Makers of diagnostic systems and laboratory integrators need a benchtop liquid handling robot to build their own assays around. They add racks, software and sometimes their own tip adapters, and sell the whole under their own name. Today their customers pipette by hand between tubes and microplates, which is slow and uneven.

The robot has four probes. Each must rise, fall and dose independently, and together they must serve both the 9 mm wells of a microplate and wider tube racks. Samples must not carry over from one transfer to the next. Probes should sense the liquid surface, and must not drop when power fails. Racks differ from one builder to the next, so they must locate at many places on the deck, which has to be loaded from the front.

It runs all day in a laboratory at 15 to 30 °C, with splashes of water and buffer. The builder's computer commands it over RS-232 (DE-9). Mains comes by a standard C14 inlet, and touchable metal that a mains fault could reach must be earthed. Liquid and waste containers may stand beside it.

We make laboratory instruments, with machining, sheet metal, welding, plastics and assembly in house, and suppliers for castings, mouldings, extrusions, coatings, electronics and motion parts.

| Need | Target or limit |
|---|---|
| Yearly volume | 300 |
| Travel: width, depth, height | at least 500, 250, 130 mm |
| Speed: width, depth, height | at least 400, 300, 200 mm/s |
| Probe spacing | 9 to 18 mm |
| Push at any probe's mount, one at a time | 25 N |
| Single dose per probe | at least 0.9 mL |
| Dosing step | at most 0.25 µL |
| Liquid path | water at 2 bar |
| Load on the deck | 100 N |
| Space, with moving lines | 900 x 900 x 900 mm |
| Mass | at most 60 kg |
| Supply | 230 V, 200 W |

# The design

**What the numbers ask for**

Two needs conflict. Probes 9 mm apart leave no room for a motor each, yet each needs its own 25 N push. And a deck open at the front wants a long overhang, which must stay stiff.

**Decisions**

1. **One arm, held at the rear.** A gantry with a front rail would be stiffer, but would stand where racks are loaded. At full reach the front probe is 478 mm ahead of the arm's mounting plate, so 25 N gives 12 N m there. The arm's spine is an aluminium channel 149 mm high. With I about 2.4 million mm⁴ it bends less than 0.01 mm, and its 90 mm high neck adds about as much, so sag doesn't call for a front rail.

2. **Two X rails, far apart.** The 15 mm ball rails lie 163 mm apart in height on a closed extrusion. The probe's push changes the load on each by about 77 N (12.5 N m / 0.163 m). Both seats are milled in one set-up. The beam stands between 12 mm aluminium plates on a welded steel base.

3. **Z motors stay at the arm's root.** A 35 mm motor can't ride on a slide at 9 mm pitch, and four would add 0.68 kg to the carriage. Instead, each motor turns a 4 mm square shaft along the arm. A brass pinion slides on it and drives a 5 mm round stainless rack. The shafts are stacked at 36 mm, which leaves 1 mm between motors. Bushes in the slide carry the tooth load, so the shaft carries torque alone. When power fails, two 4 N sprung plungers on each guide rod hold a probe of about 0.9 N. At a friction of 0.1 the two sides of the rod would give only 2 x 0.1 x 4 N = 0.8 N with one plunger; with two they give 1.6 N, which takes 0.007 N m of the motor's 0.18.

4. **One screw sets the spacing.** Separate drives for three slides would need three motors on the carriage. Here the rear slide is fixed, a lead screw moves the front one, and a slotted lever gives the middle two a third and two thirds of its move. Slides are 8.6 mm thick and pass with 0.4 mm at 9 mm pitch; holders and rack guides are 8 mm and pass with 1 mm.

5. **Washed steel needles.** Disposable tips need deck space, a stripper and a waste chute. A needle is emptied into a waste well, then flushed in a blind cup 4.5 mm across and 35 mm deep, which fills round it. Raised tips are at z 205 and the bowl's top at 156.5, so they clear it by 48 mm. A brass clamp holds each needle and is also its level-sensing contact.

6. **A syringe per probe.** A peristaltic pump can't meter 0.25 µL, so it only does the washing. A 4.6 mm bore over 60 mm holds 0.997 mL. A 2 mm lead and 200 steps a turn give 0.01 mm, or 0.17 µL.

7. **A turning face valve per syringe.** On-off valves would take three a channel. One PTFE plug in an acetal body joins syringe to bottle, syringe to probe, or wash pump to probe. A 42 N spring on about 55 mm² of face gives 0.75 MPa, well above 0.2 MPa. Valve and spring come off the front as one unit.

8. **A drilled deck.** The 6 mm plate has 578 holes of 3 mm at 18 mm pitch, twice the well pitch, for racks on pegs. It lies on the floor, over stiffeners 270 mm apart. If only a 100 mm strip carried 100 N at mid-span, it would sag about 0.4 mm at 14 MPa.

**Force against motor**

| Axis | Force wanted | Torque wanted | Holding torque |
|---|---|---|---|
| X, 60 mm a turn | 50 N | 0.48 N m | 1.2 N m |
| Y, 40 mm a turn | 18 N | 0.115 N m | 0.26 N m |
| Z, pinion radius 4.5 mm | 25 N | 0.113 N m | 0.18 N m |
| Spacing, 2 mm lead, 30% efficient | 30 N | 0.032 N m | 0.06 N m |
| Plunger, 2 mm lead, 30% efficient | 150 N | 0.16 N m | 0.26 N m |
| Valve, geared | – | 0.03 N m | 0.3 N m |

For X I allow a 7 kg arm and 10 N of friction: (50 - 10) / 7 = 5.7 m/s², so 500 mm/s is reached in 22 mm. On Z, 25 N on 3 mm of tooth contact gives about 54 MPa at the brass root. The Y carriage hangs on one long 12 mm rail block, with about 1 N m of roll from the push.

With everything running at once the robot would take 8.5 A x 24 V = 204 W before losses. So the controller must run the plungers or the wash pump, never both, and only while X, Y and the spacing drive rest. Resting axes get half their current, and the resting wash pump none. The motors are set for 13.3 A in all, of which at most 10.3 A then flows, while dosing. The drivers' 8 A falls in proportion to 6.2 A. With 0.5 A for the controller that is 6.7 A x 24 V = 161 W, or 183 W from the mains if the supply is 88% efficient.

**Lines and leads that follow the arm**

- Four probe lines ride in a clear arch over the tower, then hang in loops to the holders.
- Two 20-way ribbons roll on top of the beam, and two 10-way ribbons inside the spine.
- The mains cord runs inside the rear base rail. Back wall, base, inlet cover and pump panel each have an earth stud.
- The front rocker cuts the motor supply and leaves the controller alive.

**Making 300 a year**

- Base: sawn steel tube and a laser-cut floor, welded and painted.
- Covers, wall and panel: laser-cut aluminium, or steel for the inlet cover, folded where needed. Edges that hands meet are broken 0.3 mm.
- Beam and spine: extrusions, because their sections are constant; only seats, holes, windows and the spine's tail are machined.
- Plates, slides, holders and valve bodies: milled. Even the 1,200 holders a year need no mould, so their shape can still change.
- Racks, pinions, shafts and bushes: bar work.
- Guard and arch: acrylic sheet.
- Bought: motors, rails, belts, syringes, needles, wash pump, 24 V supply, switches and fittings.

**Assembly and service**

1. Weld the base; fit feet, rocker and columns.
2. Build the beam with rails, drive, boards and X carriage. Lower it in, set it parallel to the base's floor, then ream and dowel.
3. Slide in the pump box; fit the back wall, inlet cover, deck and wash bowl.
4. Build the arm on the bench, bolt it to the X carriage, set it parallel to the deck and dowel it.
5. Fit guard, end plates, top cover and arch. Run the lines, test the earths, home and prime.

Syringes and valves are changed from the front. The bottle travels empty on the deck and stands beside the base at work.

**Check against the brief**

| Target | Verdict |
|---|---|
| 300 a year | Met: no process here needs more |
| Travel | Met: 550, 300, 150 mm |
| Speed | To be tested; drives are set for 500, 350, 250 mm/s |
| Spacing | Met: 9 to 20 mm |
| 25 N at the mount | Met on motor torque at full current: 0.12 N m with the plungers' drag, of 0.18; the lowered rack should buckle only above 100 N |
| Dose | Met: 0.997 mL |
| Dosing step | Met: 0.17 µL |
| 2 bar | Missed on the wash side, where a relief valve opens at 1.5 bar: it must open above 2 bar, with a pump tube to suit, unless the buyer says that 2 bar is only a proof pressure. The rest is to be tested |
| Deck load | Met: about 14 MPa, or 42 if a hole's edge trebles it, against a yield of about 240 |
| Space | Met: about 782 x 782 x 773 mm, with racks raised and lines at the right-hand end |
| Mass | Budget 45 kg, missed: the pieces sum to about 51, so weight must go or the budget rise. Under 60 either way; to be weighed |
| 230 V, 200 W | To be tested: about 183 W if the controller staggers the axes, but current and efficiency are estimates. Above 200 W, Z must rest while any other drive runs |
| Carry-over, level sensing, earthing, hold without power | To be tested |
| RS-232, C14 | DE-9 socket and C14 inlet are in the back wall; commands to be tested |
| All day, 15 to 30 °C, splashes | Not shown: pinion and valve wear and the tower's heat must be worked out; the front rocker and steel rails need splash tests or covers |

**What I accept, and what stays open**

- A needle with a free tip buckles below 20 N. The full push is for adapters, or for a tip that a stopper guides.
- The arm is open below, so it twists. 1.2 N m over 367 mm of spine could move a tip 0.5 mm sideways, before the covers help. To be measured; too much would call for a thicker web.
- The pinion's 0.12 mm play on its shaft gives about 0.14 mm of lost height either way.
- No axis has a running encoder; the valves have an index alone. Steps count from home, and the drivers report stalls.
- The hold without power rests on friction. Below about 0.06 (0.9 N / 16 N), as on an oiled rod, a probe would still sink, and a falling needle can pierce a hand. The rods must stay dry, yet splashes may wet them, so this is unsettled: before release all four probes must stay up with the power cut and the rods wet, or get stronger plungers.
- At the right-hand end the probe lines swing out past the base. Their path beside the pump hoses must be tried.

design.py (build123d, millimetres) builds the pieces and their assembly, and ends with product, the parts list, where each made piece names the folder of its shop programs. Its other words: bodies: what moves as one, the first standing still; joins: how the copies of a body hold; joints: a tree, each at 0 in the pose drawn; stops: copies that meet at the end of a range; loops: pins that close a linkage; couples: gears, screws, belts and cables; springs: their two ends; cables: drawn only; order: each copy with the way it comes from, and how far; show: about six seconds of the product at work; along: threaded on before the wire is fixed; yearly: how many are made in a year; spec: the ratings, loads, sizes and flows of such a product; drives: what moves each axis; tools: tool points with their payload; tolerances: datums, sizes and fits that matter, by piece. Part 1 of 5:

FILE: design.py
"""Four-probe benchtop liquid handling robot with a cantilever arm, variable probe pitch and four syringe pumps."""
import math
from itertools import product as combinations

from build123d import *


RIGHT, BACK, UP = Vector(1, 0, 0), Vector(0, 1, 0), Vector(0, 0, 1)
LEFT, FRONT, DOWN = -RIGHT, -BACK, -UP
SIDES = (-1, 1)


def grid(xs, ys, zs):
    """Every point with one of these x, y and z."""
    return [Vector(p) for p in combinations(*[v if isinstance(v, (list, tuple)) else [v] for v in (xs, ys, zs)])]


def row(middle, pitch, count=2):
    return [middle + (k - (count - 1) / 2) * pitch for k in range(count)]


def shifted(points, by):
    return [p + by for p in points]


def mirrored(points):
    """The points on the right, and their like on the left."""
    return [Vector(side * p.X, p.Y, p.Z) for side in SIDES for p in points]


# Threads and fits
PITCH = {2: 0.4, 2.5: 0.45, 3: 0.5, 4: 0.7, 5: 0.8, 8: 1.25, 6.35: 0.907}
CLEAR = {2: 2.4, 2.5: 2.9, 3: 3.4, 4: 4.5, 5: 5.5, 8: 9}
BUTTON_H = 1.65  # the head of an M3 button screw, which a home switch senses
SPOTFACE = {2: 4.2, 3: 6, 4: 8, 5: 10, 8: 16}
PLAY, SQUARE_PLAY, BEARING_PRESS, LEAD_IN = 0.04, 0.12, 0.01, 0.4
PORT_D, PORT_THREAD, PORT_DEPTH, PASSAGE_D = 6.35, 4.5, 6, 1.2  # 1/4-28 UNF flat-bottom port
SHEET, PANEL, BEND_R = 1.5, 2, 1.5
EDGE_BREAK = 0.3  # the chamfer on cut edges that a hand meets
CLINCH = {3: (4.2, 6.3, 1.5), 4: (5.4, 7.9, 2)}  # hole, body, height
RIVET_NUT_D, STANDOFF_D, STANDOFF_L, BUSH_D, SMALL_BUSH_D = 7, 4.2, 8, 12, 8
DOWEL_D, SPRING_PIN_D, SPRING_PIN_L = 4, 2, 10  # ISO 2338 and ISO 8752
GRIP_HOLE, GRIP_FLATS, CORD = 11.1, 10, 6  # strain relief bushing and its mains cord

# Motors: flange, length, hole square, thread, thread depth, pilot, shaft, shaft length
NEMA23 = (56.4, 56, 47.14, 5, 5, 38.1, 6.35, 21)
NEMA17 = (42.3, 34, 31, 3, 4.5, 22, 5, 24)
NEMA14 = (35, 34, 26, 3, 5, 22, 5, 18)
NEMA11 = (28, 32, 23, 2.5, 4.5, 22, 5, 64)
PUMP_NEMA17 = (42.3, 34, 31, 3, 4.5, 22, 8, 112)
SHAFT_FLAT = 0.5
# Miniature ball rails: width, height, hole pitch, screw, sink, length, block height, width, length, holes along, across, thread depth
X_RAIL = (15, 10, 40, 3, 4.5, 640, 16, 32, 42, 20, 25, 4)
Y_RAIL = (12, 8, 25, 3, 4.5, 350, 13, 27, 45.4, 20, 20, 3.5)
SPAN_RAIL = (7, 4.8, 15, 2, 2.3, 85, 8, 17, 22.5, 8, 12, 2.5)
PUMP_RAIL = (9, 6.5, 20, 3, 3.5, 105, 10, 20, 39.9, 16, 15, 3)
# Toothed belts: pitch, width, back, land, tooth depth; pulleys: flange, flange thickness, face, hub, hub length
X_BELT, X_PULLEY = (3, 9, 0.8, 0.38, 1.15), (23, 1.2, 10.3, 14, 7.5)
Y_BELT, Y_PULLEY = (2, 6, 0.38, 0.25, 0.7), (16, 1, 7, 16, 7)
PULLEY_TEETH = 20
X_PULLEY_R, Y_PULLEY_R = [PULLEY_TEETH * belt[0] / (2 * math.pi) for belt in (X_BELT, Y_BELT)]
SENSOR_L, SENSOR_W, SENSOR_H, SENSOR_HOLE = 23, 8, 7.4, 17
HALL_L, HALL_HOLE, MAGNET_D, MAGNET_H, MAGNET_PRESS = 19, 13, 4, 2, 0.1  # Hall switches don't disturb each other at the probes' pitch
SENSOR_GAP = 1  # on X, Y and span the steel side of a rail block passes the switch's face
CLIP_GAP, CLIP_Z = 2.4, 2.2
FLAT_T, X_WAYS, X_WAY_PITCH, Y_WAYS, Y_WAY_PITCH = 0.9, 20, 1.27, 10, 1  # flat cables: two lie on each other on X, and two on Y
BOARD_T, BOARD_SPACER, BOARD_EDGE = 1.6, 6, 4
BOARD_SIZE, ARM_BOARD_SIZE, PLUG_H = (120, 80), (86, 76), 6
# Upright keyed plugs, about the middle of their board
POWER_PLUGS, BUS_PLUGS = grid(-52, (-4, -19), 0), grid(53, (-4, -19), 0)
MOTOR_PLUGS, SWITCH_PLUGS = grid(row(0, 24, 4), 33, 0), grid(row(0, 16, 4), -33, 0)
SERIAL_PLUG, FAN_PLUG, STOP_PLUG, LEVEL_PLUG = *grid((-30, -12, 4), -33, 0), Vector(0, 33, 0)
RIBBON_PLUGS, ARM_MOTOR_PLUGS = grid(8, (20.5, 31), 0), grid(row(0, 14, 5), -32, 0) + grid(-33, -22, 0)
ARM_SWITCH_PLUGS, SENSE_PLUGS = grid(row(7, 10, 6), -22, 0), grid(row(0, 18, 4), -12, 0)


def rail_holes(rail, middle):
    return row(middle, rail[2], int((rail[5] - 8) // rail[2]) + 1)


# Base, in the robot's frame
BASE_W, BASE_D, RIM_Z = 710, 670, 50
RAIL_W, RAIL_H, RAIL_WALL, TUBE_R = 15, 45, 1.5, 2
RIM_X, RIM_Y, RAIL_Z = (BASE_W - RAIL_W) / 2, (BASE_D - RAIL_W) / 2, RIM_Z - RAIL_H / 2
FLOOR_Z, FLOOR_W, FLOOR_D = 46.5, BASE_W - 2 * RAIL_W, BASE_D - 2 * RAIL_W
STIFFENER_W, STIFFENER_H, STIFFENER_WALL, STIFFENER_X = 20, 30, 2, 270
FOOT_H, FOOT_Y = FLOOR_Z - SHEET - STIFFENER_H, 280
ROCKER_X, ROCKER_CUT = 212, 28
FLOOR_BUSHES = [Vector(x, y, FLOOR_Z) for x, y in ((ROCKER_X, 270), (-66, 142))]
CORD_GRIPS = grid((-248, -52), RIM_Y, RIM_Z)  # the mains cord runs inside the rear rail, from the inlet's cover to the pump box
FLOOR_EARTH_AT, FLOOR_CLIPS = Vector(-222, 306, FLOOR_Z - SHEET), grid(ROCKER_X, (170, -170), FLOOR_Z - SHEET)
DECK_X, DECK_Y, DECK_W, DECK_D, DECK_T = -22, -70, 632, 376, 6
DECK_Z = FLOOR_Z + DECK_T
DECK_PITCH, DECK_COLUMNS, DECK_ROWS, DECK_HOLE = 18, 34, 17, 3
DECK_GRID = grid(row(DECK_X, DECK_PITCH, DECK_COLUMNS), row(DECK_Y, DECK_PITCH, DECK_ROWS), DECK_Z)
DECK_SCREWS = grid(row(DECK_X, 30 * DECK_PITCH), row(DECK_Y, 15 * DECK_PITCH), DECK_Z)
PEG_AT = Vector(DECK_X + 8.5 * DECK_PITCH, DECK_Y - DECK_PITCH, DECK_Z)
BOWL_AT, BOWL_W, BOWL_H, BOWL_D = Vector(-66, 13, DECK_Z), 30, 104, 47
BOWL_FOOT_D, BOWL_FOOT_H, WELL_PITCH, WELL_Y, DRAIN_Z = 106, 25, 9, 26, 48  # the wells have a microplate's pitch
BASIN_W, BASIN_D, LEDGE_X, LEDGE_Z, GUTTER_Z = 24, 36, -4, BOWL_H - 8, BOWL_H - 12
WASTE_D, CUP_X, CUP_D, CUP_DEPTH = 6, -8, 4.5, 35
DRAIN_THREAD, BARB_L, DRAIN_OUTLET = 6, 12, Vector(BOWL_AT.X, BASE_D / 2, 14)
BOWL_SCREWS, SPLASH_SCREWS = grid(0, (71, 95), BOWL_FOOT_H), grid(row(0, 16), -PANEL, 84)
BOTTLE_D, BOTTLE_L, NECK_D, CAP_D, CAP_AT, CAP_L = 160, 266, 84, 108, 279, 73
BOTTLE_AT, CAP_BARBS = Vector(-50, -42, DECK_Z + BOTTLE_D / 2), grid((0, 12, 24), 0, CAP_L)  # wash pump, syringes and return

# Tower, in the robot's frame; handed pieces are drawn for the right side
TOWER_FRONT, TOWER_BACK, TOWER_TOP, TOWER_R = 165, 335, 598, 18
TOWER_Y = (TOWER_FRONT + TOWER_BACK) / 2
PLATE_T, COLUMN_X, SEAM_Z = 12, 340, 350
INNER_X, OUTER_X, BEAM_END_Z = COLUMN_X - PLATE_T, COLUMN_X + PLATE_T, 310
COLUMN_SCREWS = grid(RIM_X, (185, 240, 300), RIM_Z - RAIL_WALL)
LAP_SCREWS = grid(INNER_X + 5, row(TOWER_Y, 46, 4), 322)
LAP_DOWELS = grid(INNER_X, row(TOWER_Y, 92), 322)  # reamed through both plates once the beam is set parallel to the deck
END_SCREWS = grid(OUTER_X - 4, row(TOWER_Y, 118), (373, 570))
WALL_TOP, WALL_Y = 379, TOWER_BACK + PANEL
WALL_SCREWS = grid(COLUMN_X + PLATE_T / 2, WALL_Y, row(200, 130, 3))
COVER_FRONT_Z, COVER_BACK_Z, COVER_SCREW_X = 508, 380, INNER_X + PLATE_T / 2
COVER_SCREWS = [(grid(COVER_SCREW_X, row(TOWER_Y, 120), TOWER_TOP), DOWN), (grid(COVER_SCREW_X, TOWER_FRONT, 553), BACK), (grid(COVER_SCREW_X, TOWER_BACK, 420), FRONT)]
GUARD_T, GUARD_FRONT, GUARD_Z, GUARD_TONGUE_Y, GUARD_TONGUE_Z = 6, -378, (376, 530), 205, 392
GUARD_SCREWS = grid(COLUMN_X + GUARD_T, 187, (412, 510))
NAME_PLATE_AT, NAME_PLATE_SIZE = Vector(230, GUARD_FRONT, 411), (146, 30)
BEAM_Y, BEAM_Z, BEAM_WALL, SEAT_DEPTH = (239.5, 290), (335, 530), 4, 0.5
X_SEAT_Y, X_RAIL_Z = BEAM_Y[0] + SEAT_DEPTH, (355, 518)
BEAM_SCREWS = grid(COLUMN_X - 5.3, (246.5, 283.5), (342, 523))
BEAM_DOWELS = grid(COLUMN_X, 246.5, (355, 514.5))  # reamed through both once the rail seats are set square
X_RAIL_SEATS = grid(rail_holes(X_RAIL, 0), X_SEAT_Y, X_RAIL_Z)
TRAY_Z, LIP_Y, LIP_TOP = BEAM_Z[0] - SHEET, TOWER_FRONT + SHEET, 400
TRAY_SCREWS, TRAY_BUSHES = grid(row(0, 280, 3), 283.5, TRAY_Z), grid((40, 200), 314, BEAM_Z[0])
X_BELT_Y, X_BELT_Z, X_MOTOR_X, X_CENTRES = 237, 562, 297, 610.5
X_IDLER_X, X_MOTOR_PLATE_Y, IDLER_BLOCK_Y = X_MOTOR_X - X_CENTRES, (252, 260), 246
X_MOTOR_HOLES = grid(row(X_MOTOR_X, NEMA23[2]), X_MOTOR_PLATE_Y[1], row(X_BELT_Z, NEMA23[2]))
X_MOTOR_PLATE_SCREWS = grid(COLUMN_X - 4.5, sum(X_MOTOR_PLATE_Y) / 2, row(X_BELT_Z, 28))
IDLER_BLOCK_SCREWS, JACK_SCREW = grid(row(X_IDLER_X + 32, 16), IDLER_BLOCK_Y + 4.25, BEAM_Z[1] + 8), Vector(-COLUMN_X + 4.5, IDLER_BLOCK_Y + 6, 545)
X_BUFFER_AT, X_BUFFER_D, X_BUFFER_L, BUFFER_STUD = Vector(INNER_X, 219, 545), 15, 8, 4  # above the rail blocks, so that only the carriage plate meets it
X_SENSOR_AT = Vector(-308, BEAM_Y[0], X_RAIL_Z[0] + X_RAIL[7] / 2 + SENSOR_GAP)
X_LEAD_HOLE, RIBBON_CLIP_AT = Vector(-320, BEAM_Y[0], 416), Vector(20, 275, BEAM_Z[1])
BEAM_BOARDS = grid((-200, -40, 120), BEAM_Y[1] + BOARD_SPACER, 440)
WALL_BOARDS = grid((10, 145), WALL_Y - STANDOFF_L, 260)
SUPPLY_AT, FAN_AT, SERIAL_AT = Vector(70, TOWER_BACK, 130), Vector(265, TOWER_BACK, 260), Vector(265, WALL_Y, 190)
SUPPLY_SCREWS = grid(row(SUPPLY_AT.X, 150), WALL_Y, row(SUPPLY_AT.Z, 50))
FAN_SCREWS = grid(row(FAN_AT.X, 50), WALL_Y, row(FAN_AT.Z, 50))
SERIAL_CUT, JACK_PITCH, JACK_THREAD, SERIAL_FLANGE = (20, 11.4), 25, (2.85, 0.635), 1  # DE-9 with its flange outside, and 4-40 UNC jack posts
JACK_POSTS = grid(row(SERIAL_AT.X, JACK_PITCH), WALL_Y + SERIAL_FLANGE, SERIAL_AT.Z)
INLET_AT, INLET_CUT, EARTH_AT, LINE_BUSH = Vector(-285, WALL_Y, 69), (47.5, 27.5), Vector(-230, WALL_Y, 68), Vector(-150, WALL_Y, 318)
INLET_COVER_X, INLET_COVER_Y, INLET_COVER_TOP = (-339, -208), 262, 100
INLET_COVER_SCREWS = grid((-325, -225), WALL_Y, 91)
COVER_EARTH_AT, PANEL_EARTH_AT = Vector(-270, 280, INLET_COVER_TOP), Vector(200, TOWER_FRONT, 70)
BOX_X, BOX_T, BOX_HOLE = (-74, 327), 8, 5
BOX_AT = Vector(BOX_X[0] + BOX_HOLE, TOWER_FRONT + PANEL, (FLOOR_Z + TRAY_Z) / 2)
BOX_H, BOX_D, BOX_SCREW_X = TRAY_Z - FLOOR_Z, TOWER_BACK - BOX_AT.Y, (BOX_X[0] + BOX_HOLE, BOX_X[1] - BOX_HOLE)
BOX_SCREW_Y, BOX_SCREW_Z = (75, 130), row(0, 85, 3)
BOX_FRONT_SCREWS = grid(BOX_SCREW_X, TOWER_FRONT, [BOX_AT.Z + z for z in BOX_SCREW_Z])
BOX_BACK_SCREWS = grid(BOX_SCREW_X, WALL_Y, [BOX_AT.Z + z for z in BOX_SCREW_Z])
BOX_FLOOR_SCREWS = grid(BOX_SCREW_X, [BOX_AT.Y + y for y in BOX_SCREW_Y], FLOOR_Z - SHEET)
WASH_PUMP_AT, WASH_TUBE_R = Vector(256, TOWER_FRONT, 168), 39
WASH_PUMP_SCREWS = grid(row(0, 88), PANEL, row(0, 80))
MANIFOLD_AT, MANIFOLD_X, MANIFOLD_D, MANIFOLD_H = Vector(WASH_PUMP_AT.X - WASH_TUBE_R, TOWER_FRONT, 281), (-23, 43), 25, 22
WASH_Y, FILL_Y, OUTLET_PITCH = -18, -7, 11  # two galleries: the wash pump feeds one, and the syringes draw from the bottle through the other
WASH_OUTLETS, FILL_OUTLETS = grid(row(5.5, OUTLET_PITCH, 4), WASH_Y, MANIFOLD_H / 2), grid(row(16.5, OUTLET_PITCH, 4), FILL_Y, MANIFOLD_H / 2)
WASH_INLET, RELIEF_PORT = grid((0, -12), WASH_Y, -MANIFOLD_H / 2)
WASH_END, FILL_INLET, RELIEF_L = Vector(MANIFOLD_X[0], WASH_Y, 0), Vector(MANIFOLD_X[1], FILL_Y, 0), 22
MANIFOLD_SCREWS = [Vector(-11, PANEL, 6), Vector(33, PANEL, -6)]

# Syringe pump, about the valve's centre on the panel's face
PUMPS = grid(row(59, 66, 4), TOWER_FRONT, 300)
SYRINGE_Y, STROKE, SYRINGE_BORE = -15, 60, 4.6  # 1 mL syringe
VALVE_ARM, VALVE_W, VALVE_Y, VALVE_PLATE_W, VALVE_PILOT_D, VALVE_PILOT_L = 12, 11, (-22, -2), 27, 14, 3
SEAT_Y, SEAT_R, SEAT_HOLE, ROOM_D = -11, 2.3, 1.5, 11.5  # the four ports end in a flat seat
PLUG_FACE_D, PLUG_HEAD, PLUG_STEM_D, PLUG_SLOT, PLUG_SLOT_DEPTH, BLADE_T = 9, 3, 6.3, 2.2, 8, 2
THRUST_WASHER = (11, 6.4, 1.6)  # ISO 7092 M6
SPRING_D, SPRING_WIRE, SPRING_COILS, SPRING_FREE = 10.7, 1.2, 3, 14.4  # 42 N: 0.75 MPa on the seat, and 0.03 N m to turn
SPRING_Y = (SEAT_Y + PLUG_HEAD + THRUST_WASHER[2], PANEL)
FRAME_X, FRAME_Z, FRAME_Y = (-21.5, 24), (-218, 27), 10
FINGER_W, FINGER_SLOT_W, FINGER_SLOT_Z, FINGER_Z = 9, 11, (-201, -107), (-135, -113)
FRAME_SLOT_W = 13  # wider than the panel's slot, to clear the round at the finger's root
PUMP_RAIL_X, PUMP_RAIL_Z, PUMP_BLOCK_Z, SHELF_T = 18, -154, sum(FINGER_Z) / 2, 8
PUMP_BLOCK_AT = Vector(PUMP_RAIL_X, FRAME_Y, PUMP_BLOCK_Z)
LEAD_SCREW_X, LEAD_SCREW_Y, PUMP_LEAD = -8, 33, 2
PUMP_MOTOR_SCREWS = grid(row(LEAD_SCREW_X, PUMP_NEMA17[2]), row(LEAD_SCREW_Y, PUMP_NEMA17[2]), FRAME_Z[0] + SHELF_T)
SHELF_SCREWS = grid(row(LEAD_SCREW_X, 14), PANEL + 3.3, FRAME_Z[0] + SHELF_T / 2)
PUMP_RAIL_SEATS = grid(PUMP_RAIL_X, FRAME_Y, rail_holes(PUMP_RAIL, PUMP_RAIL_Z))
PUMP_BLOCK_SCREWS = grid(row(PUMP_RAIL_X, PUMP_RAIL[10]), FRAME_Y + PUMP_RAIL[6] + 5.5, row(PUMP_BLOCK_Z, PUMP_RAIL[9]))
NUT_CIRCLE, NUT_FLANGE = 16, 3.5
NUT_SCREWS = grid(LEAD_SCREW_X, row(LEAD_SCREW_Y, NUT_CIRCLE), FINGER_Z[1])
VALVE_SCREWS = [Vector(side * 9.5, VALVE_Y[1], -side * 9.5) for side in SIDES]  # the valve comes off from the front
VALVE_BODY_SCREWS, VALVE_MOTOR_SCREWS = grid(row(0, 19), PANEL - 2.1, 0), grid(0, FRAME_Y + 1, row(0, 42))
FRAME_SCREWS, PUMP_TARGET = grid(-14, 0, (-175, -45)), Vector(-14, FRAME_Y + 4.2, FINGER_Z[1])
PUMP_SENSOR_AT = Vector(PUMP_TARGET.X, FRAME_Y, PUMP_TARGET.Z + BUTTON_H + 0.75)  # trips before the plunger reaches the top

# Arm, about its centre line, with the robot's y
ARM_AT = Vector(-236, 0, 450)
X_RANGE, Y_RANGE, Z_RANGE, PITCH_RANGE = (-44, 506), (-13, 287), (-7, 143), (9, 20)
ARM_W, ARM_H, ARM_FRONT, ARM_BACK = 80, 152, -347, 162
ARM_IN_X, ARM_IN_Z = ARM_W / 2 - SHEET, ARM_H / 2 - SHEET
RACK_X, ROD_X, SLOT_W, SLOT_Y = -15, 13, 8, (-273, 104)
NOSE_Y, BULKHEAD_Y = (ARM_FRONT + SHEET, ARM_FRONT + SHEET + 10), (120, 128)
WEB_X, SPINE_X, SPINE_FLANGE, NECK_Z = 33, 18.5, 8, 45
Y_SEAT_X, Y_RAIL_Y = WEB_X + SEAT_DEPTH, -87
X_PLATE_Y = (X_SEAT_Y - X_RAIL[6] - 10, X_SEAT_Y - X_RAIL[6])
X_PLATE_X, X_PLATE_Z = (-39, 49), (-112.5, 141)
X_BLOCKS = grid(row(sum(X_PLATE_X) / 2, 45), X_SEAT_Y, [z - ARM_AT.Z for z in X_RAIL_Z])
X_BLOCK_SCREWS = [p for b in X_BLOCKS for p in grid(row(b.X, X_RAIL[9]), X_PLATE_Y[0] + 3.5, row(b.Z, X_RAIL[10]))]
NECK_SCREWS = grid(ARM_IN_X, sum(X_PLATE_Y) / 2, row(0, 20, 3))
NECK_DOWELS = grid(ARM_IN_X, sum(X_PLATE_Y) / 2, row(0, 74))  # reamed through both once the arm is set parallel to the deck
X_CLAMP_X, X_CLAMP_L, X_ANVIL_Z = -4, 30, X_BELT_Z - ARM_AT.Z - X_PULLEY_R - X_BELT[2]
X_ANVIL_SCREWS, X_CLAMP_SCREWS = grid(row(X_CLAMP_X, 18), X_PLATE_Y[0], 96), grid(row(X_CLAMP_X, 8), 228.5, X_ANVIL_Z + 6)
ARM_BOARD_AT = Vector(sum(X_PLATE_X) / 2, X_PLATE_Y[0] - BOARD_SPACER, 98)
BRACKET_SCREWS = grid(row(-8, 10), sum(X_PLATE_Y) / 2, X_PLATE_Z[1] + PANEL)
SHAFT_AF, JOURNAL_D, BEARING_D, BEARING_W = 4, 3, 10, 4  # ball bearing 623
SQUARE_HOLE, BEARING_SEAT = SHAFT_AF + SQUARE_PLAY, BEARING_D - BEARING_PRESS
MODULE, PINION_TEETH, PINION_FACE, HUB_D, BACKLASH = 0.5, 18, 4.4, 7.5, 0.04
HUB_PLAY, HUB_SEAT_D, HUB_FLANGE_D, HUB_FLANGE_T, HUB_BUSH_PRESS = 0.08, 9.5, 10.5, 0.5, 0.05
RACK_D, RACK_L, RACK_TOP = 5, 406, 180
PINION_R, RACK_PITCH = MODULE * PINION_TEETH / 2, math.pi * MODULE
RACK_LINE, RACK_FIRST_GAP, RACK_GAPS = RACK_D / 2 - MODULE, 23, 172
SHAFT_X, SHAFT_Z = RACK_X + RACK_LINE + PINION_R, row(0, 36, 4)
COUPLING_Y, COUPLING_D, COUPLING_L, COUPLING_SCREWS = 102, 12, 17.5, (3.7, 13)
SHAFT_L = COUPLING_Y + 7.5 - NOSE_Y[1] - 0.1
Z_MOTOR_SCREWS = [p for z in SHAFT_Z for p in grid(row(SHAFT_X, NEMA14[2]), BULKHEAD_Y[0], row(z, NEMA14[2]))]
SPINE_SCREWS, CHEEK_SCREWS = grid(ARM_IN_X, sum(BULKHEAD_Y) / 2, row(0, 58, 3)), grid(-ARM_IN_X, sum(BULKHEAD_Y) / 2, row(0, 48))
NOSE_SCREWS = grid(28, NOSE_Y[0] + 4.5, row(0, 2 * ARM_IN_Z - SPINE_FLANGE - 2))
ARM_TOP_SCREWS = grid((RACK_X, 17), (sum(NOSE_Y) / 2, sum(BULKHEAD_Y) / 2), ARM_H / 2)
ARM_LEFT_SCREWS = grid(-ARM_W / 2, (sum(NOSE_Y) / 2, sum(BULKHEAD_Y) / 2), row(0, 116)) + grid(-ARM_W / 2, 153, 0)
ARM_RIGHT_SCREWS = grid(ARM_W / 2, (-325, 108), row(0, 116))
Y_RAIL_SEATS = grid(Y_SEAT_X, rail_holes(Y_RAIL, Y_RAIL_Y), 0)
Y_BELT_X, Y_BELT_Z, Y_MOTOR_Y, Y_CENTRES, Y_SPACER, Y_WASHER = 24.5, 24, 188, 510, 30, 1.5
Y_MOTOR_SCREWS = grid(ARM_IN_X, row(Y_MOTOR_Y, NEMA17[2]), row(Y_BELT_Z, NEMA17[2]))
Y_BUFFERS, Y_BUFFER_D, Y_BUFFER_L, Y_SENSOR_AT = grid(WEB_X, (-303, 111), 45), 9, 18, Vector(WEB_X, 73, -Y_RAIL[7] / 2 - SENSOR_GAP)
Y_CLIP_AT = Vector(25.8, -135, SPINE_FLANGE - ARM_IN_Z)
GUIDE_T, GUIDE_LID_T, GUIDE_Y, GUIDE_Z, GUIDE_FOOT_Z = 6, 3, (-53, 328), 141, 40  # the arch turns about these two y, at this z
GUIDE_R, GROOVE_R, GROOVE_W = (18, 75), row(46.5, 15, 4), 4
GUIDE_X, GUIDE_LANDS = ARM_W / 2 + GUIDE_T + GUIDE_LID_T, row(46.5, 30)
GUIDE_SCREWS = grid(GUIDE_X, [GUIDE_Y[0] - r for r in GUIDE_LANDS], (58.5, 70))  # above the path of the belt anvil
POST_Y, POST_W, POST_T = 103, 16, 6  # the post that steadies the middle of the arch
POST_SCREWS, POST_TOP_SCREWS = grid(GUIDE_X + POST_T, POST_Y, (30, 70)), grid(ARM_W / 2, POST_Y, [GUIDE_Z + r for r in GUIDE_LANDS])
GUIDE_LID_SCREWS = (grid(GUIDE_X, (-47, 75, 197, 320), [GUIDE_Z + r for r in GUIDE_LANDS]) + grid(GUIDE_X, [GUIDE_Y[1] + r for r in GUIDE_LANDS], (50, 135))
                    + grid(GUIDE_X, [GUIDE_Y[0] - r for r in GUIDE_LANDS], 135))

# Probe carriage, about the rear slide's middle plane on the arm's centre line
CARRIAGE_Y, PROBE_PITCH = 83, 11
Y_PLATE_X, Y_PLATE_Y, Y_PLATE_Z = (Y_SEAT_X - Y_RAIL[6] - 6, Y_SEAT_X - Y_RAIL[6]), (-94, 10), (-48, 56)
Y_BLOCK_Y, SPAN_RAIL_Z = -35, 36
Y_BLOCK_SCREWS = grid(Y_PLATE_X[0], row(Y_BLOCK_Y, Y_RAIL[9]), row(0, Y_RAIL[10]))
SPAN_RAILS = [Vector(Y_PLATE_X[0], -34.5, -SPAN_RAIL_Z), Vector(Y_PLATE_X[0], -49.5, SPAN_RAIL_Z)]
SPAN_RAIL_SEATS = [p for r in SPAN_RAILS for p in grid(r.X, rail_holes(SPAN_RAIL, r.Y), r.Z)]
Y_CLAMP_L, Y_ANVIL_Z = 32, (Y_BELT_Z + Y_PULLEY_R + Y_BELT[2], 52)
Y_ANVIL_SCREWS, Y_CLAMP_SCREWS = grid(Y_PLATE_X[0], row(Y_BLOCK_Y, 24), 48.5), grid(29.8, row(Y_BLOCK_Y, 12), Y_ANVIL_Z[1])
SPAN_X, SPAN_BRACKET_Y, SPAN_LEAD = -6, (-86, -80), 2
SPAN_BRACKET_SCREWS = grid(Y_PLATE_X[1], sum(SPAN_BRACKET_Y) / 2, row(0, 16))
SPAN_MOTOR_SCREWS = grid(row(SPAN_X, NEMA11[2]), SPAN_BRACKET_Y[1], row(0, NEMA11[2]))
SPAN_SENSOR_AT = Vector(Y_PLATE_X[0], -70, SPAN_RAIL[7] / 2 + SENSOR_GAP - SPAN_RAIL_Z)
SLIDE_T, SLIDE_X, SLIDE_Z, EAR_X, EAR_H = 8.6, (-25, Y_PLATE_X[0] - SPAN_RAIL[6]), (-68, 72), 17.5, 14
LIP_X, SEAT_ROOM, PUSH_X, PUSH_L, RIB_W, RIB_H = 10.5, 0.5, 8, 6, 3, 1  # shoulders that set the slides upright and the rails straight
LID_X, LID_Z, POCKET_D, POCKET_Y, GROOVE = (-19.5, -1), 60, 11, SHEET - SLIDE_T / 2, 5.4
RACK_BUSH_D, RACK_BUSH_L, STOP_BUSH_L, STOP_Z = 7, 7, 15, ARM_H / 2 + 1  # the upper bush stands out of the cover, and the rack guide lands on it
SLIDE_SCREWS = [grid(SLIDE_X[1] - 4, 0, row(side * SPAN_RAIL_Z, SPAN_RAIL[10])) for side in SIDES]
PUSH_SCREWS = [Vector(PUSH_X, 0, side * (SPAN_RAIL_Z + SPAN_RAIL[7] / 2 + PUSH_L)) for side in SIDES]
LID_SCREWS, SPAN_NUT_SCREWS = grid(SPAN_X, SLIDE_T / 2, row(0, 2 * SPAN_RAIL_Z)), grid(SPAN_X, 0.7, row(0, 14))
LEVER_RISE, LEVER_T, LEVER_W, PIN_D = 24, 3, 10, 4
LEVER_PINS = grid(SLIDE_X[0], 0, row(0, LEVER_RISE, 4))
Z_SENSOR_AT = Vector(SLIDE_X[0], 0, SLIDE_Z[0] + 2)  # the holder stops on the slide before its magnet meets the switch
ROD_TOP, ROD_SEAT, ROD_GLUE = 322, 12, 0.02
PROBE_T, PROBE_CHAMFER = 8, 0.8  # neighbours pass with 1 mm at the least pitch
RACK_GUIDE_X, RACK_GUIDE_Z, RACK_GUIDE_H, BRIDGE_H, GUIDE_PIN_Z = (-24.5, 22.5), STOP_Z - Z_RANGE[0], 24, 13, 19
DRAG_Z = row(BRIDGE_H / 2, 5)  # two plungers hold the probe when power fails; one would let it sink
HOLDER_TOP, HOLDER_X, HOLDER_H, SOCKET = SLIDE_Z[0] - 1 - Z_RANGE[1], (-32, 3), 36, 14
NEEDLE_X, NEEDLE_L, NEEDLE_TOP, NEEDLE_HUB_D, NEEDLE_HUB_L = -8, 140, 20, 3, 14
MAGNET_X, HOLDER_PIN_Z, LINE_Z, LINE_SLOT_Z, LINE_SLOT_W, CONTACT_Z = -28.5, -7, -8, (-22, -4), 3.2, -29
CLAMP_D, CLAMP_Z, CLAMP_EYE, HUB_R = 5, (-4, 11.5), NEEDLE_HUB_D + 0.1, NEEDLE_HUB_D / 2 - 0.01


# Features
def aim(point, way, along=None):
    """A place at the point with z along the way."""
    return Plane(point, x_dir=(BACK if abs(way.X) > 0.9 else RIGHT) if along is None else along, z_dir=way).location


def block(xs, ys, zs, mode=Mode.ADD):
    with Locations(Vector(sum(xs), sum(ys), sum(zs)) / 2):
        Box(abs(xs[1] - xs[0]), abs(ys[1] - ys[0]), abs(zs[1] - zs[0]), mode=mode)


def boss(points, way, d, length, mode=Mode.ADD):
    with Locations(*[aim(p, way) for p in points]):
        Cylinder(d / 2, length, align=(Align.CENTER, Align.CENTER, Align.MIN), mode=mode)


def cone(points, way, d, end_d, length):
    with Locations(*[aim(p, way) for p in points]):
        Cone(d / 2, end_d / 2, length, align=(Align.CENTER, Align.CENTER, Align.MIN), mode=Mode.SUBTRACT)


def drill(points, way, d, depth, pointed=False):
    boss(points, way, d, depth, Mode.SUBTRACT)
    if pointed:
        cone(shifted(points, way * depth), way, d, 0, d / 2 / math.tan(math.radians(59)))


def core(d):
    return round((d - PITCH[d]) * 20) / 20


def blind_tap(points, way, d, depth):
    drill(points, way, core(d), depth + 2 * PITCH[d], pointed=True)
    drill(points, way, d, depth)


def counterbore(seats, way, d, sink, through):
    """Screw holes whose heads seat at these points, sink below the face."""
    drill(seats, -way, SPOTFACE[d], sink)
    drill(seats, way, CLEAR[d], through)


def countersink(points, way, d, through, head=None):
    head = head or 2.25 * d
    drill(points, way, CLEAR[d], through)
    cone(points, way, head, CLEAR[d], (head - CLEAR[d]) / 2)


def bore(points, way, d, depth):
    """A seat with a lead-in at its mouth."""
    drill(points, way, d, depth)
    cone(points, way, d + 2 * LEAD_IN, d, LEAD_IN)


def dowel_seat(points, way, depth):
    drill(points, way, DOWEL_D, depth, pointed=True)


def port(points, way):
    drill(points, way, core(PORT_D), PORT_DEPTH)
    drill(points, way, PORT_D, PORT_THREAD)


def plane_at(axis, value):
    """Sketch planes: across x with (y, z), across y with (x, z), across z with (x, y)."""
    return {"x": Plane.YZ.offset(value), "y": Plane.XZ.offset(-value), "z": Plane.XY.offset(value)}[axis]


def outline(plane, corners):
    """A sketch through corners (u, v) or (u, v, radius)."""
    with BuildSketch(plane) as sketch:
        Polygon(*[c[:2] for c in corners], align=None)
        for u, v, *radius in corners:
            if radius and radius[0]:
                fillet(sketch.vertices().sort_by_distance((u, v, 0))[0], radius[0])
    return sketch.sketch


def rectangle(us, vs, r=0):
    return [(us[0], vs[0], r), (us[1], vs[0], r), (us[1], vs[1], r), (us[0], vs[1], r)]


def prism(axis, span, corners, mode=Mode.ADD):
    """An outline, extruded along an axis between two values."""
    way = {"x": RIGHT, "y": BACK, "z": UP}[axis]
    extrude(outline(plane_at(axis, min(span)), corners), abs(span[1] - span[0]), dir=way, mode=mode)


def slots(points, way, along, length, width, depth):
    with BuildSketch(*[Plane(aim(p, way, along)) for p in points]) as sketch:
        SlotOverall(length, width)
    extrude(sketch.sketch, depth, dir=way, mode=Mode.SUBTRACT)


def flatted(points, d, flats, depth, mode=Mode.ADD):
    """A round with two flats that face along y, from the points downward."""
    with BuildSketch(*[Plane(p) for p in points]) as sketch:
        Circle(d / 2)
        Rectangle(d, flats, mode=Mode.INTERSECT)
    extrude(sketch.sketch, depth, dir=DOWN, mode=mode)


def folded(outside, r=BEND_R, t=SHEET):
    """The section of folded sheet that lies left of its outside line."""
    points = [Vector(p) for p in outside]
    lefts = [(b - a).normalized().rotate(Axis.Z, 90) * t for a, b in zip(points, points[1:])]
    inside = [p + sum(lefts[max(k - 1, 0):k + 1], Vector()) for k, p in enumerate(points)]
    ends = (0, len(points) - 1)
    return [(p.X, p.Y, 0 if k in ends else r + t) for k, p in enumerate(points)] + [(p.X, p.Y, 0 if k in ends else r) for k, p in enumerate(inside)][::-1]


def outermost(piece, way):
    """The flat face that lies furthest that way."""
    return piece.faces().filter_by(Plane((0, 0, 0), z_dir=way)).sort_by(Axis((0, 0, 0), way))[-1]


def rim(piece, way):
    return outermost(piece, way).outer_wire().edges()


def break_edges(edges, size=EDGE_BREAK):
    """A size of 0 leaves the edges square, as they come from the laser."""
    if size:
        chamfer(edges, size)


def turned(corners):
    """A half section (radius, z), revolved about z."""
    revolve(outline(Plane.XZ, corners), Axis.Z)


def about(size, middle=0):
    return (middle - size / 2, middle + size / 2)


def other_hand(part):
    with BuildPart() as left:
        add(mirror(part, Plane.YZ, mode=Mode.PRIVATE))
    return left.part


def board_holes(size):
    return grid(row(0, size[0] - 2 * BOARD_EDGE), row(0, size[1] - 2 * BOARD_EDGE), 0)


def board_seats(places, size=BOARD_SIZE):
    """The holes of upright boards."""
    return [p + Vector(h.X, 0, h.Y) for p in places for h in board_holes(size)]


# Base
def box_tube(length, w, h, wall):
    prism("x", about(length), rectangle(about(w), about(h), TUBE_R))
    prism("x", about(length), rectangle(about(w - 2 * wall), about(h - 2 * wall), max(TUBE_R - wall, 0)), Mode.SUBTRACT)


def base_rail(length):
    """Mitred tube along x; its outer face looks toward -y."""
    box_tube(length, RAIL_W, RAIL_H, RAIL_WALL)
    end, side = length / 2, RAIL_W / 2
    prism("z", about(RAIL_H), [(-end, -side), (end, -side), (end - RAIL_W, side), (RAIL_W - end, side)], Mode.INTERSECT)


def make_front_rail():
    with BuildPart() as rail:
        base_rail(BASE_W)
        prism("y", about(RAIL_W), rectangle(about(ROCKER_CUT, ROCKER_X), about(ROCKER_CUT), 3), Mode.SUBTRACT)
    return rail.part


def make_rear_rail():
    with BuildPart() as rail:
        base_rail(BASE_W)
        drill(grid(-DRAIN_OUTLET.X, -RAIL_W / 2, DRAIN_OUTLET.Z - RAIL_Z), BACK, BUSH_D, RAIL_W)  # the drain hose leaves here
        flatted(grid([-p.X for p in CORD_GRIPS], 0, RAIL_H / 2), GRIP_HOLE, GRIP_FLATS, RAIL_WALL, Mode.SUBTRACT)
    return rail.part


def make_right_rail():
    with BuildPart() as rail:
        base_rail(BASE_D)
        screws = grid([p.Y for p in COLUMN_SCREWS], 0, RAIL_H / 2)
        drill(screws, DOWN, CLEAR[5], RAIL_WALL)
        drill(shifted(screws, DOWN * RAIL_H), UP, 9.5, RAIL_WALL)  # the column screws go in through these
    return rail.part


def make_left_rail():
    return other_hand(make_right_rail())


def make_stiffener():
    with BuildPart() as stiffener:
        box_tube(FLOOR_D, STIFFENER_W, STIFFENER_H, STIFFENER_WALL)
        drill(grid(row(0, 2 * FOOT_Y), 0, -STIFFENER_H / 2), UP, RIVET_NUT_D, STIFFENER_WALL)
    return stiffener.part


def make_base_floor():
    with BuildPart() as floor:
        block(about(FLOOR_W - 0.2), about(FLOOR_D - 0.2), (FLOOR_Z - SHEET, FLOOR_Z))
        drill(shifted(DECK_SCREWS, DOWN * DECK_T), DOWN, CLINCH[4][0], SHEET)
        drill(BOX_FLOOR_SCREWS, UP, CLEAR[4], SHEET)
        drill(FLOOR_BUSHES, DOWN, BUSH_D, SHEET)
        drill([FLOOR_EARTH_AT], UP, 4, SHEET)
    return floor.part


def make_deck():
    face = outline(Plane.XY.offset(FLOOR_Z), rectangle(about(DECK_W, DECK_X), about(DECK_D, DECK_Y), 2))
    holes = [(p, DECK_HOLE) for p in DECK_GRID]
    holes += [(p, CLEAR[4]) for p in DECK_SCREWS] + [(BOWL_AT + p, 4) for p in BOWL_SCREWS]
    with BuildPart() as deck:
        extrude(Face(face.wire(), [Wire.make_circle(d / 2, Plane((p.X, p.Y, FLOOR_Z))) for p, d in holes]), DECK_T, dir=UP, clean=False)
        break_edges(rim(deck, UP))
        cone(DECK_GRID, DOWN, DECK_HOLE + 2 * EDGE_BREAK, DECK_HOLE, EDGE_BREAK)
        cone(DECK_SCREWS, DOWN, 9, CLEAR[4], (9 - CLEAR[4]) / 2)
    return deck.part


def make_deck_peg():
    stem = (DECK_HOLE - PLAY) / 2
    with BuildPart() as peg:
        turned([(0, -5), (stem - 0.3, -5), (stem, -4.7), (stem, 0), (6.5, 0), (6.5, 8), (5.5, 9), (0, 9)])
    return peg.part


def make_wash_bowl():
    """A needle is emptied into a waste well, then flushed in a blind cup, which fills round it and spills over the ledge into the gutter."""
    ys, wells = about(BASIN_D, WELL_Y), row(WELL_Y, WELL_PITCH, 4)
    with BuildPart() as bowl:
        prism("x", about(BOWL_W), [(0, 0), (BOWL_FOOT_D, 0), (BOWL_FOOT_D, BOWL_FOOT_H, 2), (BOWL_D, BOWL_FOOT_H, 6), (BOWL_D, BOWL_H), (0, BOWL_H)])
        prism("z", (LEDGE_Z, BOWL_H), rectangle(about(BASIN_W), ys, 3.5), Mode.SUBTRACT)
        prism("z", (GUTTER_Z, LEDGE_Z), rectangle((LEDGE_X, BASIN_W / 2), ys, 3.5), Mode.SUBTRACT)
        drill(grid(CUP_X, wells, LEDGE_Z), DOWN, CUP_D, CUP_DEPTH, pointed=True)
        drill(grid(0, wells, GUTTER_Z), DOWN, WASTE_D, GUTTER_Z - DRAIN_Z)
        drill(grid(0, BOWL_D, DRAIN_Z), FRONT, core(8), BOWL_D - ys[0], pointed=True)  # drain gallery
        drill(grid(0, BOWL_D, DRAIN_Z), FRONT, 8, DRAIN_THREAD + 2)
        drill(BOWL_SCREWS, DOWN, CLEAR[4], BOWL_FOOT_H)
        blind_tap(shifted(SPLASH_SCREWS, BACK * PANEL), BACK, 3, 7)
    return bowl.part


def make_splash_plate():
    with BuildPart() as plate:
        prism("y", (-PANEL, 0), rectangle(about(BOWL_W - 4), (BOWL_H - 40, BOWL_H), 1.5))
        drill(SPLASH_SCREWS, BACK, CLEAR[3], PANEL)
    return plate.part


# Tower
def make_right_column():
    with BuildPart() as column:
        block((COLUMN_X, OUTER_X), (TOWER_FRONT, TOWER_BACK), (RIM_Z, SEAM_Z))
        blind_tap(shifted(COLUMN_SCREWS, UP * RAIL_WALL), UP, 5, 14)
        blind_tap([Vector(COLUMN_X, p.Y, p.Z) for p in LAP_SCREWS], RIGHT, 5, 8.3)
        dowel_seat(shifted(LAP_DOWELS, RIGHT * PLATE_T), RIGHT, 9)
        blind_tap(shifted(WALL_SCREWS, FRONT * PANEL), FRONT, 4, 9)
    return column.part


def make_left_column():
    return other_hand(make_right_column())


def make_right_end_plate():
    with BuildPart() as plate:
        prism("x", (COLUMN_X, OUTER_X), [(TOWER_FRONT, SEAM_Z + 0.5), (TOWER_BACK, SEAM_Z + 0.5), (TOWER_BACK, TOWER_TOP, TOWER_R), (TOWER_FRONT, TOWER_TOP, TOWER_R)])
        counterbore(END_SCREWS, LEFT, 8, 4, PLATE_T)
        rebate = rectangle((TOWER_FRONT - 10, GUARD_TONGUE_Y + 1), (GUARD_TONGUE_Z - 1, GUARD_Z[1] + 1), 6)
        prism("x", (COLUMN_X, COLUMN_X + GUARD_T + 0.5), rebate, Mode.SUBTRACT)  # takes the guard
        drill(GUARD_SCREWS, RIGHT, 10, 3)
        break_edges(outermost(plate, RIGHT).edges() + rim(plate, LEFT))
    return plate.part


def make_left_end_plate():
    return other_hand(make_right_end_plate())


def beam_end():
    ys, top, r = (TOWER_FRONT + SHEET, TOWER_BACK - SHEET), TOWER_TOP - SHEET, TOWER_R - 1
    with BuildPart() as plate:
        prism("x", (INNER_X, COLUMN_X), [(ys[0], BEAM_END_Z), (ys[1], BEAM_END_Z), (ys[1], top, r), (ys[0], top, r)])
        for window in ((207, 231), (251, 279), (298, 322)):  # a driver reaches the arm's screws through the first
            prism("x", (INNER_X, COLUMN_X), rectangle(window, (400, 500), 8), Mode.SUBTRACT)
        counterbore(BEAM_SCREWS, LEFT, 5, 5.3, PLATE_T)
        counterbore(LAP_SCREWS, RIGHT, 5, 5, PLATE_T)
        drill(LAP_DOWELS + shifted(BEAM_DOWELS, LEFT * PLATE_T), RIGHT, DOWEL_D, PLATE_T)
        drill([Vector(COLUMN_X, p.Y, p.Z) for p in END_SCREWS], LEFT, 8, PLATE_T)
        drill(shifted(GUARD_SCREWS, LEFT * GUARD_T), LEFT, 4, PLATE_T)
        blind_tap([X_BUFFER_AT], RIGHT, BUFFER_STUD, 6)
        for seats, way in COVER_SCREWS:
            blind_tap(shifted(seats, way * SHEET), way, 3, 6)
    return plate.part


def make_right_beam_end():
    with BuildPart() as plate:
        add(beam_end())
        counterbore(X_MOTOR_PLATE_SCREWS, LEFT, 4, 4.5, PLATE_T)
    return plate.part


def make_left_beam_end():
    with BuildPart() as plate:
        add(other_hand(beam_end()))
        counterbore([JACK_SCREW], RIGHT, 4, 4.5, PLATE_T)
    return plate.part


def beam_section():
    """Outside and hollow of the extrusion; its corners are filled for the screws."""
    (y0, y1), (z0, z1), w = BEAM_Y, BEAM_Z, BEAM_WALL
    hollow = [(y0 + w, z0 + 27, 2), (y0 + 14, z0 + 27, 2), (y0 + 14, z0 + w, 2), (y1 - 13, z0 + w, 2), (y1 - 13, z0 + 13, 2), (y1 - w, z0 + 13, 2),
              (y1 - w, z1 - 13, 2), (y1 - 13, z1 - 13, 2), (y1 - 13, z1 - w, 2), (y0 + 14, z1 - w, 2), (y0 + 14, z1 - 19, 2), (y0 + w, z1 - 19, 2)]
    return rectangle(BEAM_Y, BEAM_Z, 3), hollow


def make_x_beam():
    outside, hollow = beam_section()
    with BuildPart() as beam:
        prism("x", about(2 * INNER_X), outside)
        prism("x", about(2 * INNER_X), hollow, Mode.SUBTRACT)
        for z in X_RAIL_Z:
            block(about(2 * INNER_X), (BEAM_Y[0], X_SEAT_Y), about(X_RAIL[0] + 0.1, z), Mode.SUBTRACT)
        blind_tap(X_RAIL_SEATS, BACK, 3, 7.5)
        for side in SIDES:
            blind_tap([Vector(side * INNER_X, p.Y, p.Z) for p in BEAM_SCREWS], LEFT * side, 5, 11)
            dowel_seat([Vector(side * INNER_X, p.Y, p.Z) for p in BEAM_DOWELS], LEFT * side, 9)
        blind_tap(shifted(TRAY_SCREWS, UP * SHEET), UP, 4, 8)
        blind_tap([Vector(p.X, p.Y, BEAM_Z[1]) for p in IDLER_BLOCK_SCREWS], DOWN, 4, 9.2)
        drill(shifted(board_seats(BEAM_BOARDS), FRONT * BOARD_SPACER), FRONT, 3, BEAM_WALL)
        drill([X_SENSOR_AT + UP * SENSOR_HOLE], BACK, 3, BEAM_WALL)
        drill([X_LEAD_HOLE], BACK, SMALL_BUSH_D, BEAM_Y[1] - BEAM_Y[0])
    return beam.part


def make_beam_tray(edge=EDGE_BREAK):
    with BuildPart() as tray:
        prism("x", about(2 * INNER_X - 1), folded([(LIP_Y, LIP_TOP), (LIP_Y, TRAY_Z), (TOWER_BACK - 1, TRAY_Z)]))
        break_edges(rim(tray, UP), edge)
        drill(TRAY_SCREWS, UP, CLEAR[4], SHEET)
        drill(TRAY_BUSHES, DOWN, BUSH_D, SHEET)
    return tray.part


def make_top_cover(edge=EDGE_BREAK):
    with BuildPart() as cover:
        section = [(TOWER_BACK, COVER_BACK_Z), (TOWER_BACK, TOWER_TOP), (TOWER_FRONT, TOWER_TOP), (TOWER_FRONT, COVER_FRONT_Z)]
        prism("x", about(2 * COLUMN_X - 1), folded(section, TOWER_R - SHEET))
        skirts = cover.faces().filter_by(Plane.XY).sort_by(Axis.Z)[:2].edges().filter_by(Axis.X)
        break_edges(skirts + rim(cover, UP).filter_by(Axis.Y), edge)  # at the ends it runs on round the bends and down the skirts
        for seats, way in COVER_SCREWS:
            drill(mirrored(seats), way, 4, SHEET)
    return cover.part


def make_back_wall(edge=EDGE_BREAK):
    with BuildPart() as wall:
        prism("y", (TOWER_BACK, WALL_Y), rectangle(about(2 * OUTER_X), (RIM_Z, WALL_TOP), 2))
        slots(grid(row(FAN_AT.X, 8, 7), TOWER_BACK, FAN_AT.Z), BACK, UP, 38, 5, PANEL)
        slots(grid(row(250, 10, 11), TOWER_BACK, (90, 140)), BACK, UP, 40, 4, PANEL)
        break_edges(outermost(wall, BACK).edges() + rim(wall, FRONT), edge)
        drill(mirrored(WALL_SCREWS), FRONT, 5, PANEL)
        drill(SUPPLY_SCREWS + FAN_SCREWS + BOX_BACK_SCREWS, FRONT, CLEAR[4], PANEL)
        drill(INLET_COVER_SCREWS, FRONT, CLEAR[3], PANEL)
        drill(shifted(board_seats(WALL_BOARDS), BACK * STANDOFF_L), FRONT, STANDOFF_D, PANEL)
        drill([EARTH_AT], FRONT, 4, PANEL)
        drill([LINE_BUSH], FRONT, BUSH_D, PANEL)
        prism("y", (TOWER_BACK, WALL_Y), rectangle(about(INLET_CUT[0], INLET_AT.X), about(INLET_CUT[1], INLET_AT.Z), 1), Mode.SUBTRACT)  # IEC 60320 C14
        prism("y", (TOWER_BACK, WALL_Y), rectangle(about(SERIAL_CUT[0], SERIAL_AT.X), about(SERIAL_CUT[1], SERIAL_AT.Z), 2), Mode.SUBTRACT)  # DE-9
        slots([SERIAL_AT], FRONT, RIGHT, JACK_PITCH + 3.2, 3.2, PANEL)
    return wall.part


def make_inlet_cover():
    (x0, x1), top, relief = INLET_COVER_X, INLET_COVER_TOP, SHEET + BEND_R + 0.5
    with BuildPart() as cover:
        prism("x", (x0, x1 - relief), folded([(TOWER_BACK, top - 14), (TOWER_BACK, top), (INLET_COVER_Y, top), (INLET_COVER_Y, FLOOR_Z)]))
        prism("y", (INLET_COVER_Y + relief, TOWER_BACK - relief), folded([(x1, FLOOR_Z), (x1, top), (x1 - 10, top)]))
        block((x1 - SHEET, x1), (FLOOR_D / 2 - 1, TOWER_BACK), (FLOOR_Z, RIM_Z + 0.5), Mode.SUBTRACT)  # clears the rim
        drill(shifted(INLET_COVER_SCREWS, FRONT * PANEL), FRONT, CLINCH[3][0], SHEET)
        drill([COVER_EARTH_AT], DOWN, 4, SHEET)
    return cover.part

def make_pump_box_side():
    """A plate in the y-z plane, tapped in its edges."""
    half, notch, rim = BOX_H / 2, BOX_D - RAIL_W - 2, RIM_Z - FLOOR_Z + 1
    with BuildPart() as side:
        prism("x", about(BOX_T), [(0, -half), (notch, -half), (notch, rim - half, 3.5), (BOX_D, rim - half), (BOX_D, half), (0, half)])
        prism("x", (-1, BOX_T), rectangle((5, 58), (-half - 10, 51 - half), 6), Mode.SUBTRACT)  # room for the first pump's motor
        blind_tap(grid(0, 0, BOX_SCREW_Z), BACK, 4, 8)
        blind_tap(grid(0, BOX_D, BOX_SCREW_Z), FRONT, 4, 8)
        blind_tap(grid(0, BOX_SCREW_Y, -half), UP, 4, 8)
    return side.part


def make_pump_panel(edge=EDGE_BREAK):
    with BuildPart() as panel:
        ys = (TOWER_FRONT, TOWER_FRONT + PANEL)
        block(BOX_X, ys, (FLOOR_Z, TRAY_Z))
        slots(shifted(PUMPS, UP * sum(FINGER_SLOT_Z) / 2), BACK, UP, FINGER_SLOT_Z[1] - FINGER_SLOT_Z[0] + 4, FINGER_SLOT_W, PANEL)
        break_edges(outermost(panel, FRONT).edges(), edge)
        drill(BOX_FRONT_SCREWS + [p + s for p in PUMPS for s in FRAME_SCREWS], BACK, CLEAR[4], PANEL)
        for pump in PUMPS:
            prism("y", ys, rectangle(about(VALVE_PLATE_W + 1, pump.X), about(VALVE_PLATE_W + 1, pump.Z), 3), Mode.SUBTRACT)
        drill([PANEL_EARTH_AT], BACK, 4, PANEL)
        prism("y", ys, rectangle(about(44, WASH_PUMP_AT.X), about(44, WASH_PUMP_AT.Z), 2), Mode.SUBTRACT)
        drill(shifted(WASH_PUMP_SCREWS, WASH_PUMP_AT), FRONT, CLEAR[4], PANEL)
        drill(shifted(MANIFOLD_SCREWS, MANIFOLD_AT), FRONT, CLEAR[3], PANEL)
    return panel.part


def make_guard_side():
    with BuildPart() as side:
        front, root = GUARD_FRONT + GUARD_T, TOWER_FRONT - 0.5
        prism("x", (0, GUARD_T), [(front, GUARD_Z[0]), (root, GUARD_Z[0]), (root, GUARD_TONGUE_Z, 0.5), (GUARD_TONGUE_Y, GUARD_TONGUE_Z, 6), (GUARD_TONGUE_Y, GUARD_Z[1], 6), (front, GUARD_Z[1])])
        drill(shifted(GUARD_SCREWS, LEFT * COLUMN_X), LEFT, 5, GUARD_T)
    return side.part


def make_guard_front():
    with BuildPart() as front:
        block(about(2 * (COLUMN_X + GUARD_T)), (0, GUARD_T), about(GUARD_Z[1] - GUARD_Z[0]))
    return front.part


def make_name_plate():
    with BuildPart() as plate:
        prism("y", (-1, 0), rectangle(about(NAME_PLATE_SIZE[0]), about(NAME_PLATE_SIZE[1]), 3))
    return plate.part


# X axis
def make_x_motor_plate():
    with BuildPart() as plate:
        block((2 * X_MOTOR_X - INNER_X + 3, INNER_X), X_MOTOR_PLATE_Y, about(NEMA23[0], X_BELT_Z))
        bore(grid(X_MOTOR_X, X_MOTOR_PLATE_Y[1], X_BELT_Z), FRONT, NEMA23[5], 8)
        drill(X_MOTOR_HOLES, FRONT, 4, 8)
        blind_tap([Vector(INNER_X, p.Y, p.Z) for p in X_MOTOR_PLATE_SCREWS], LEFT, 4, 10)
    return plate.part


def make_x_idler_block():
    y, z, x0 = IDLER_BLOCK_Y, BEAM_Z[1], X_IDLER_X - 10
    with BuildPart() as bracket:
        prism("y", (y, y + 12), [(x0, z), (x0 + 60, z), (x0 + 60, z + 8), (x0 + 24, z + 8, 5), (x0 + 24, X_BELT_Z + 8, 3), (x0, X_BELT_Z + 8, 3)])
        drill(grid(X_IDLER_X, y, X_BELT_Z), BACK, 5, 12)
        blind_tap(grid(x0, JACK_SCREW.Y, JACK_SCREW.Z), RIGHT, 4, 12)
        slots(IDLER_BLOCK_SCREWS, DOWN, RIGHT, 8.5, CLEAR[4], 8)
    return bracket.part


def make_x_carriage():
    (x0, x1), (z0, z1), neck = X_PLATE_X, X_PLATE_Z, NECK_Z + 4
    with BuildPart() as plate:
        prism("y", X_PLATE_Y, [(x0, z0, 2), (x1, z0, 2), (x1, -neck), (Y_SEAT_X, -neck, 3.5), (Y_SEAT_X, neck, 3.5), (x1, neck), (x1, z1, 2),
                               (x0, z1, 2), (x0, neck), (-Y_SEAT_X, neck, 3.5), (-Y_SEAT_X, -neck, 3.5), (x0, -neck)])
        counterbore(X_BLOCK_SCREWS, BACK, 3, 3.5, 10)
        drill(X_ANVIL_SCREWS, BACK, CLEAR[3], 10)
        drill(shifted(board_seats([ARM_BOARD_AT], ARM_BOARD_SIZE), BACK * BOARD_SPACER), BACK, 3, 10)
        for side in SIDES:
            blind_tap([Vector(side * Y_SEAT_X, p.Y, p.Z) for p in NECK_SCREWS], LEFT * side, 4, 12.5)
        dowel_seat([Vector(Y_SEAT_X, p.Y, p.Z) for p in NECK_DOWELS], LEFT, 12)
        blind_tap(shifted(BRACKET_SCREWS, DOWN * PANEL), DOWN, 3, 7)
    return plate.part


def make_x_belt_anvil():
    with BuildPart() as anvil:
        block(about(X_CLAMP_L, X_CLAMP_X), (X_PLATE_Y[1], X_BELT_Y + 6), (X_ANVIL_Z - 11, X_ANVIL_Z))
        drill([Vector(p.X, p.Y, X_ANVIL_Z) for p in X_CLAMP_SCREWS], DOWN, 3, 11)
        blind_tap([Vector(p.X, X_PLATE_Y[1], p.Z) for p in X_ANVIL_SCREWS], BACK, 3, 7)
    return anvil.part


def make_cable_bracket():
    with BuildPart() as bracket:
        x = BRACKET_SCREWS[0].X + 5
        prism("z", (X_PLATE_Z[1], X_PLATE_Z[1] + PANEL), rectangle(about(20, x), (X_PLATE_Y[0], BEAM_Y[1] + 6), 2))
        drill(BRACKET_SCREWS, DOWN, CLEAR[3], PANEL)
        slots(grid(x, row(RIBBON_CLIP_AT.Y, 29), X_PLATE_Z[1]), UP, RIGHT, 8, 2.5, PANEL)  # a tie holds the ribbons here
    return bracket.part


# Arm
def spine_section():
    z, inner = ARM_IN_Z, ARM_IN_Z - SPINE_FLANGE
    return [(ARM_IN_X, -z, 0.5), (ARM_IN_X, z, 0.5), (SPINE_X, z, 0.5), (SPINE_X, inner, 0.5), (WEB_X, inner, 2), (WEB_X, -inner, 2), (SPINE_X, -inner, 0.5), (SPINE_X, -z, 0.5)]
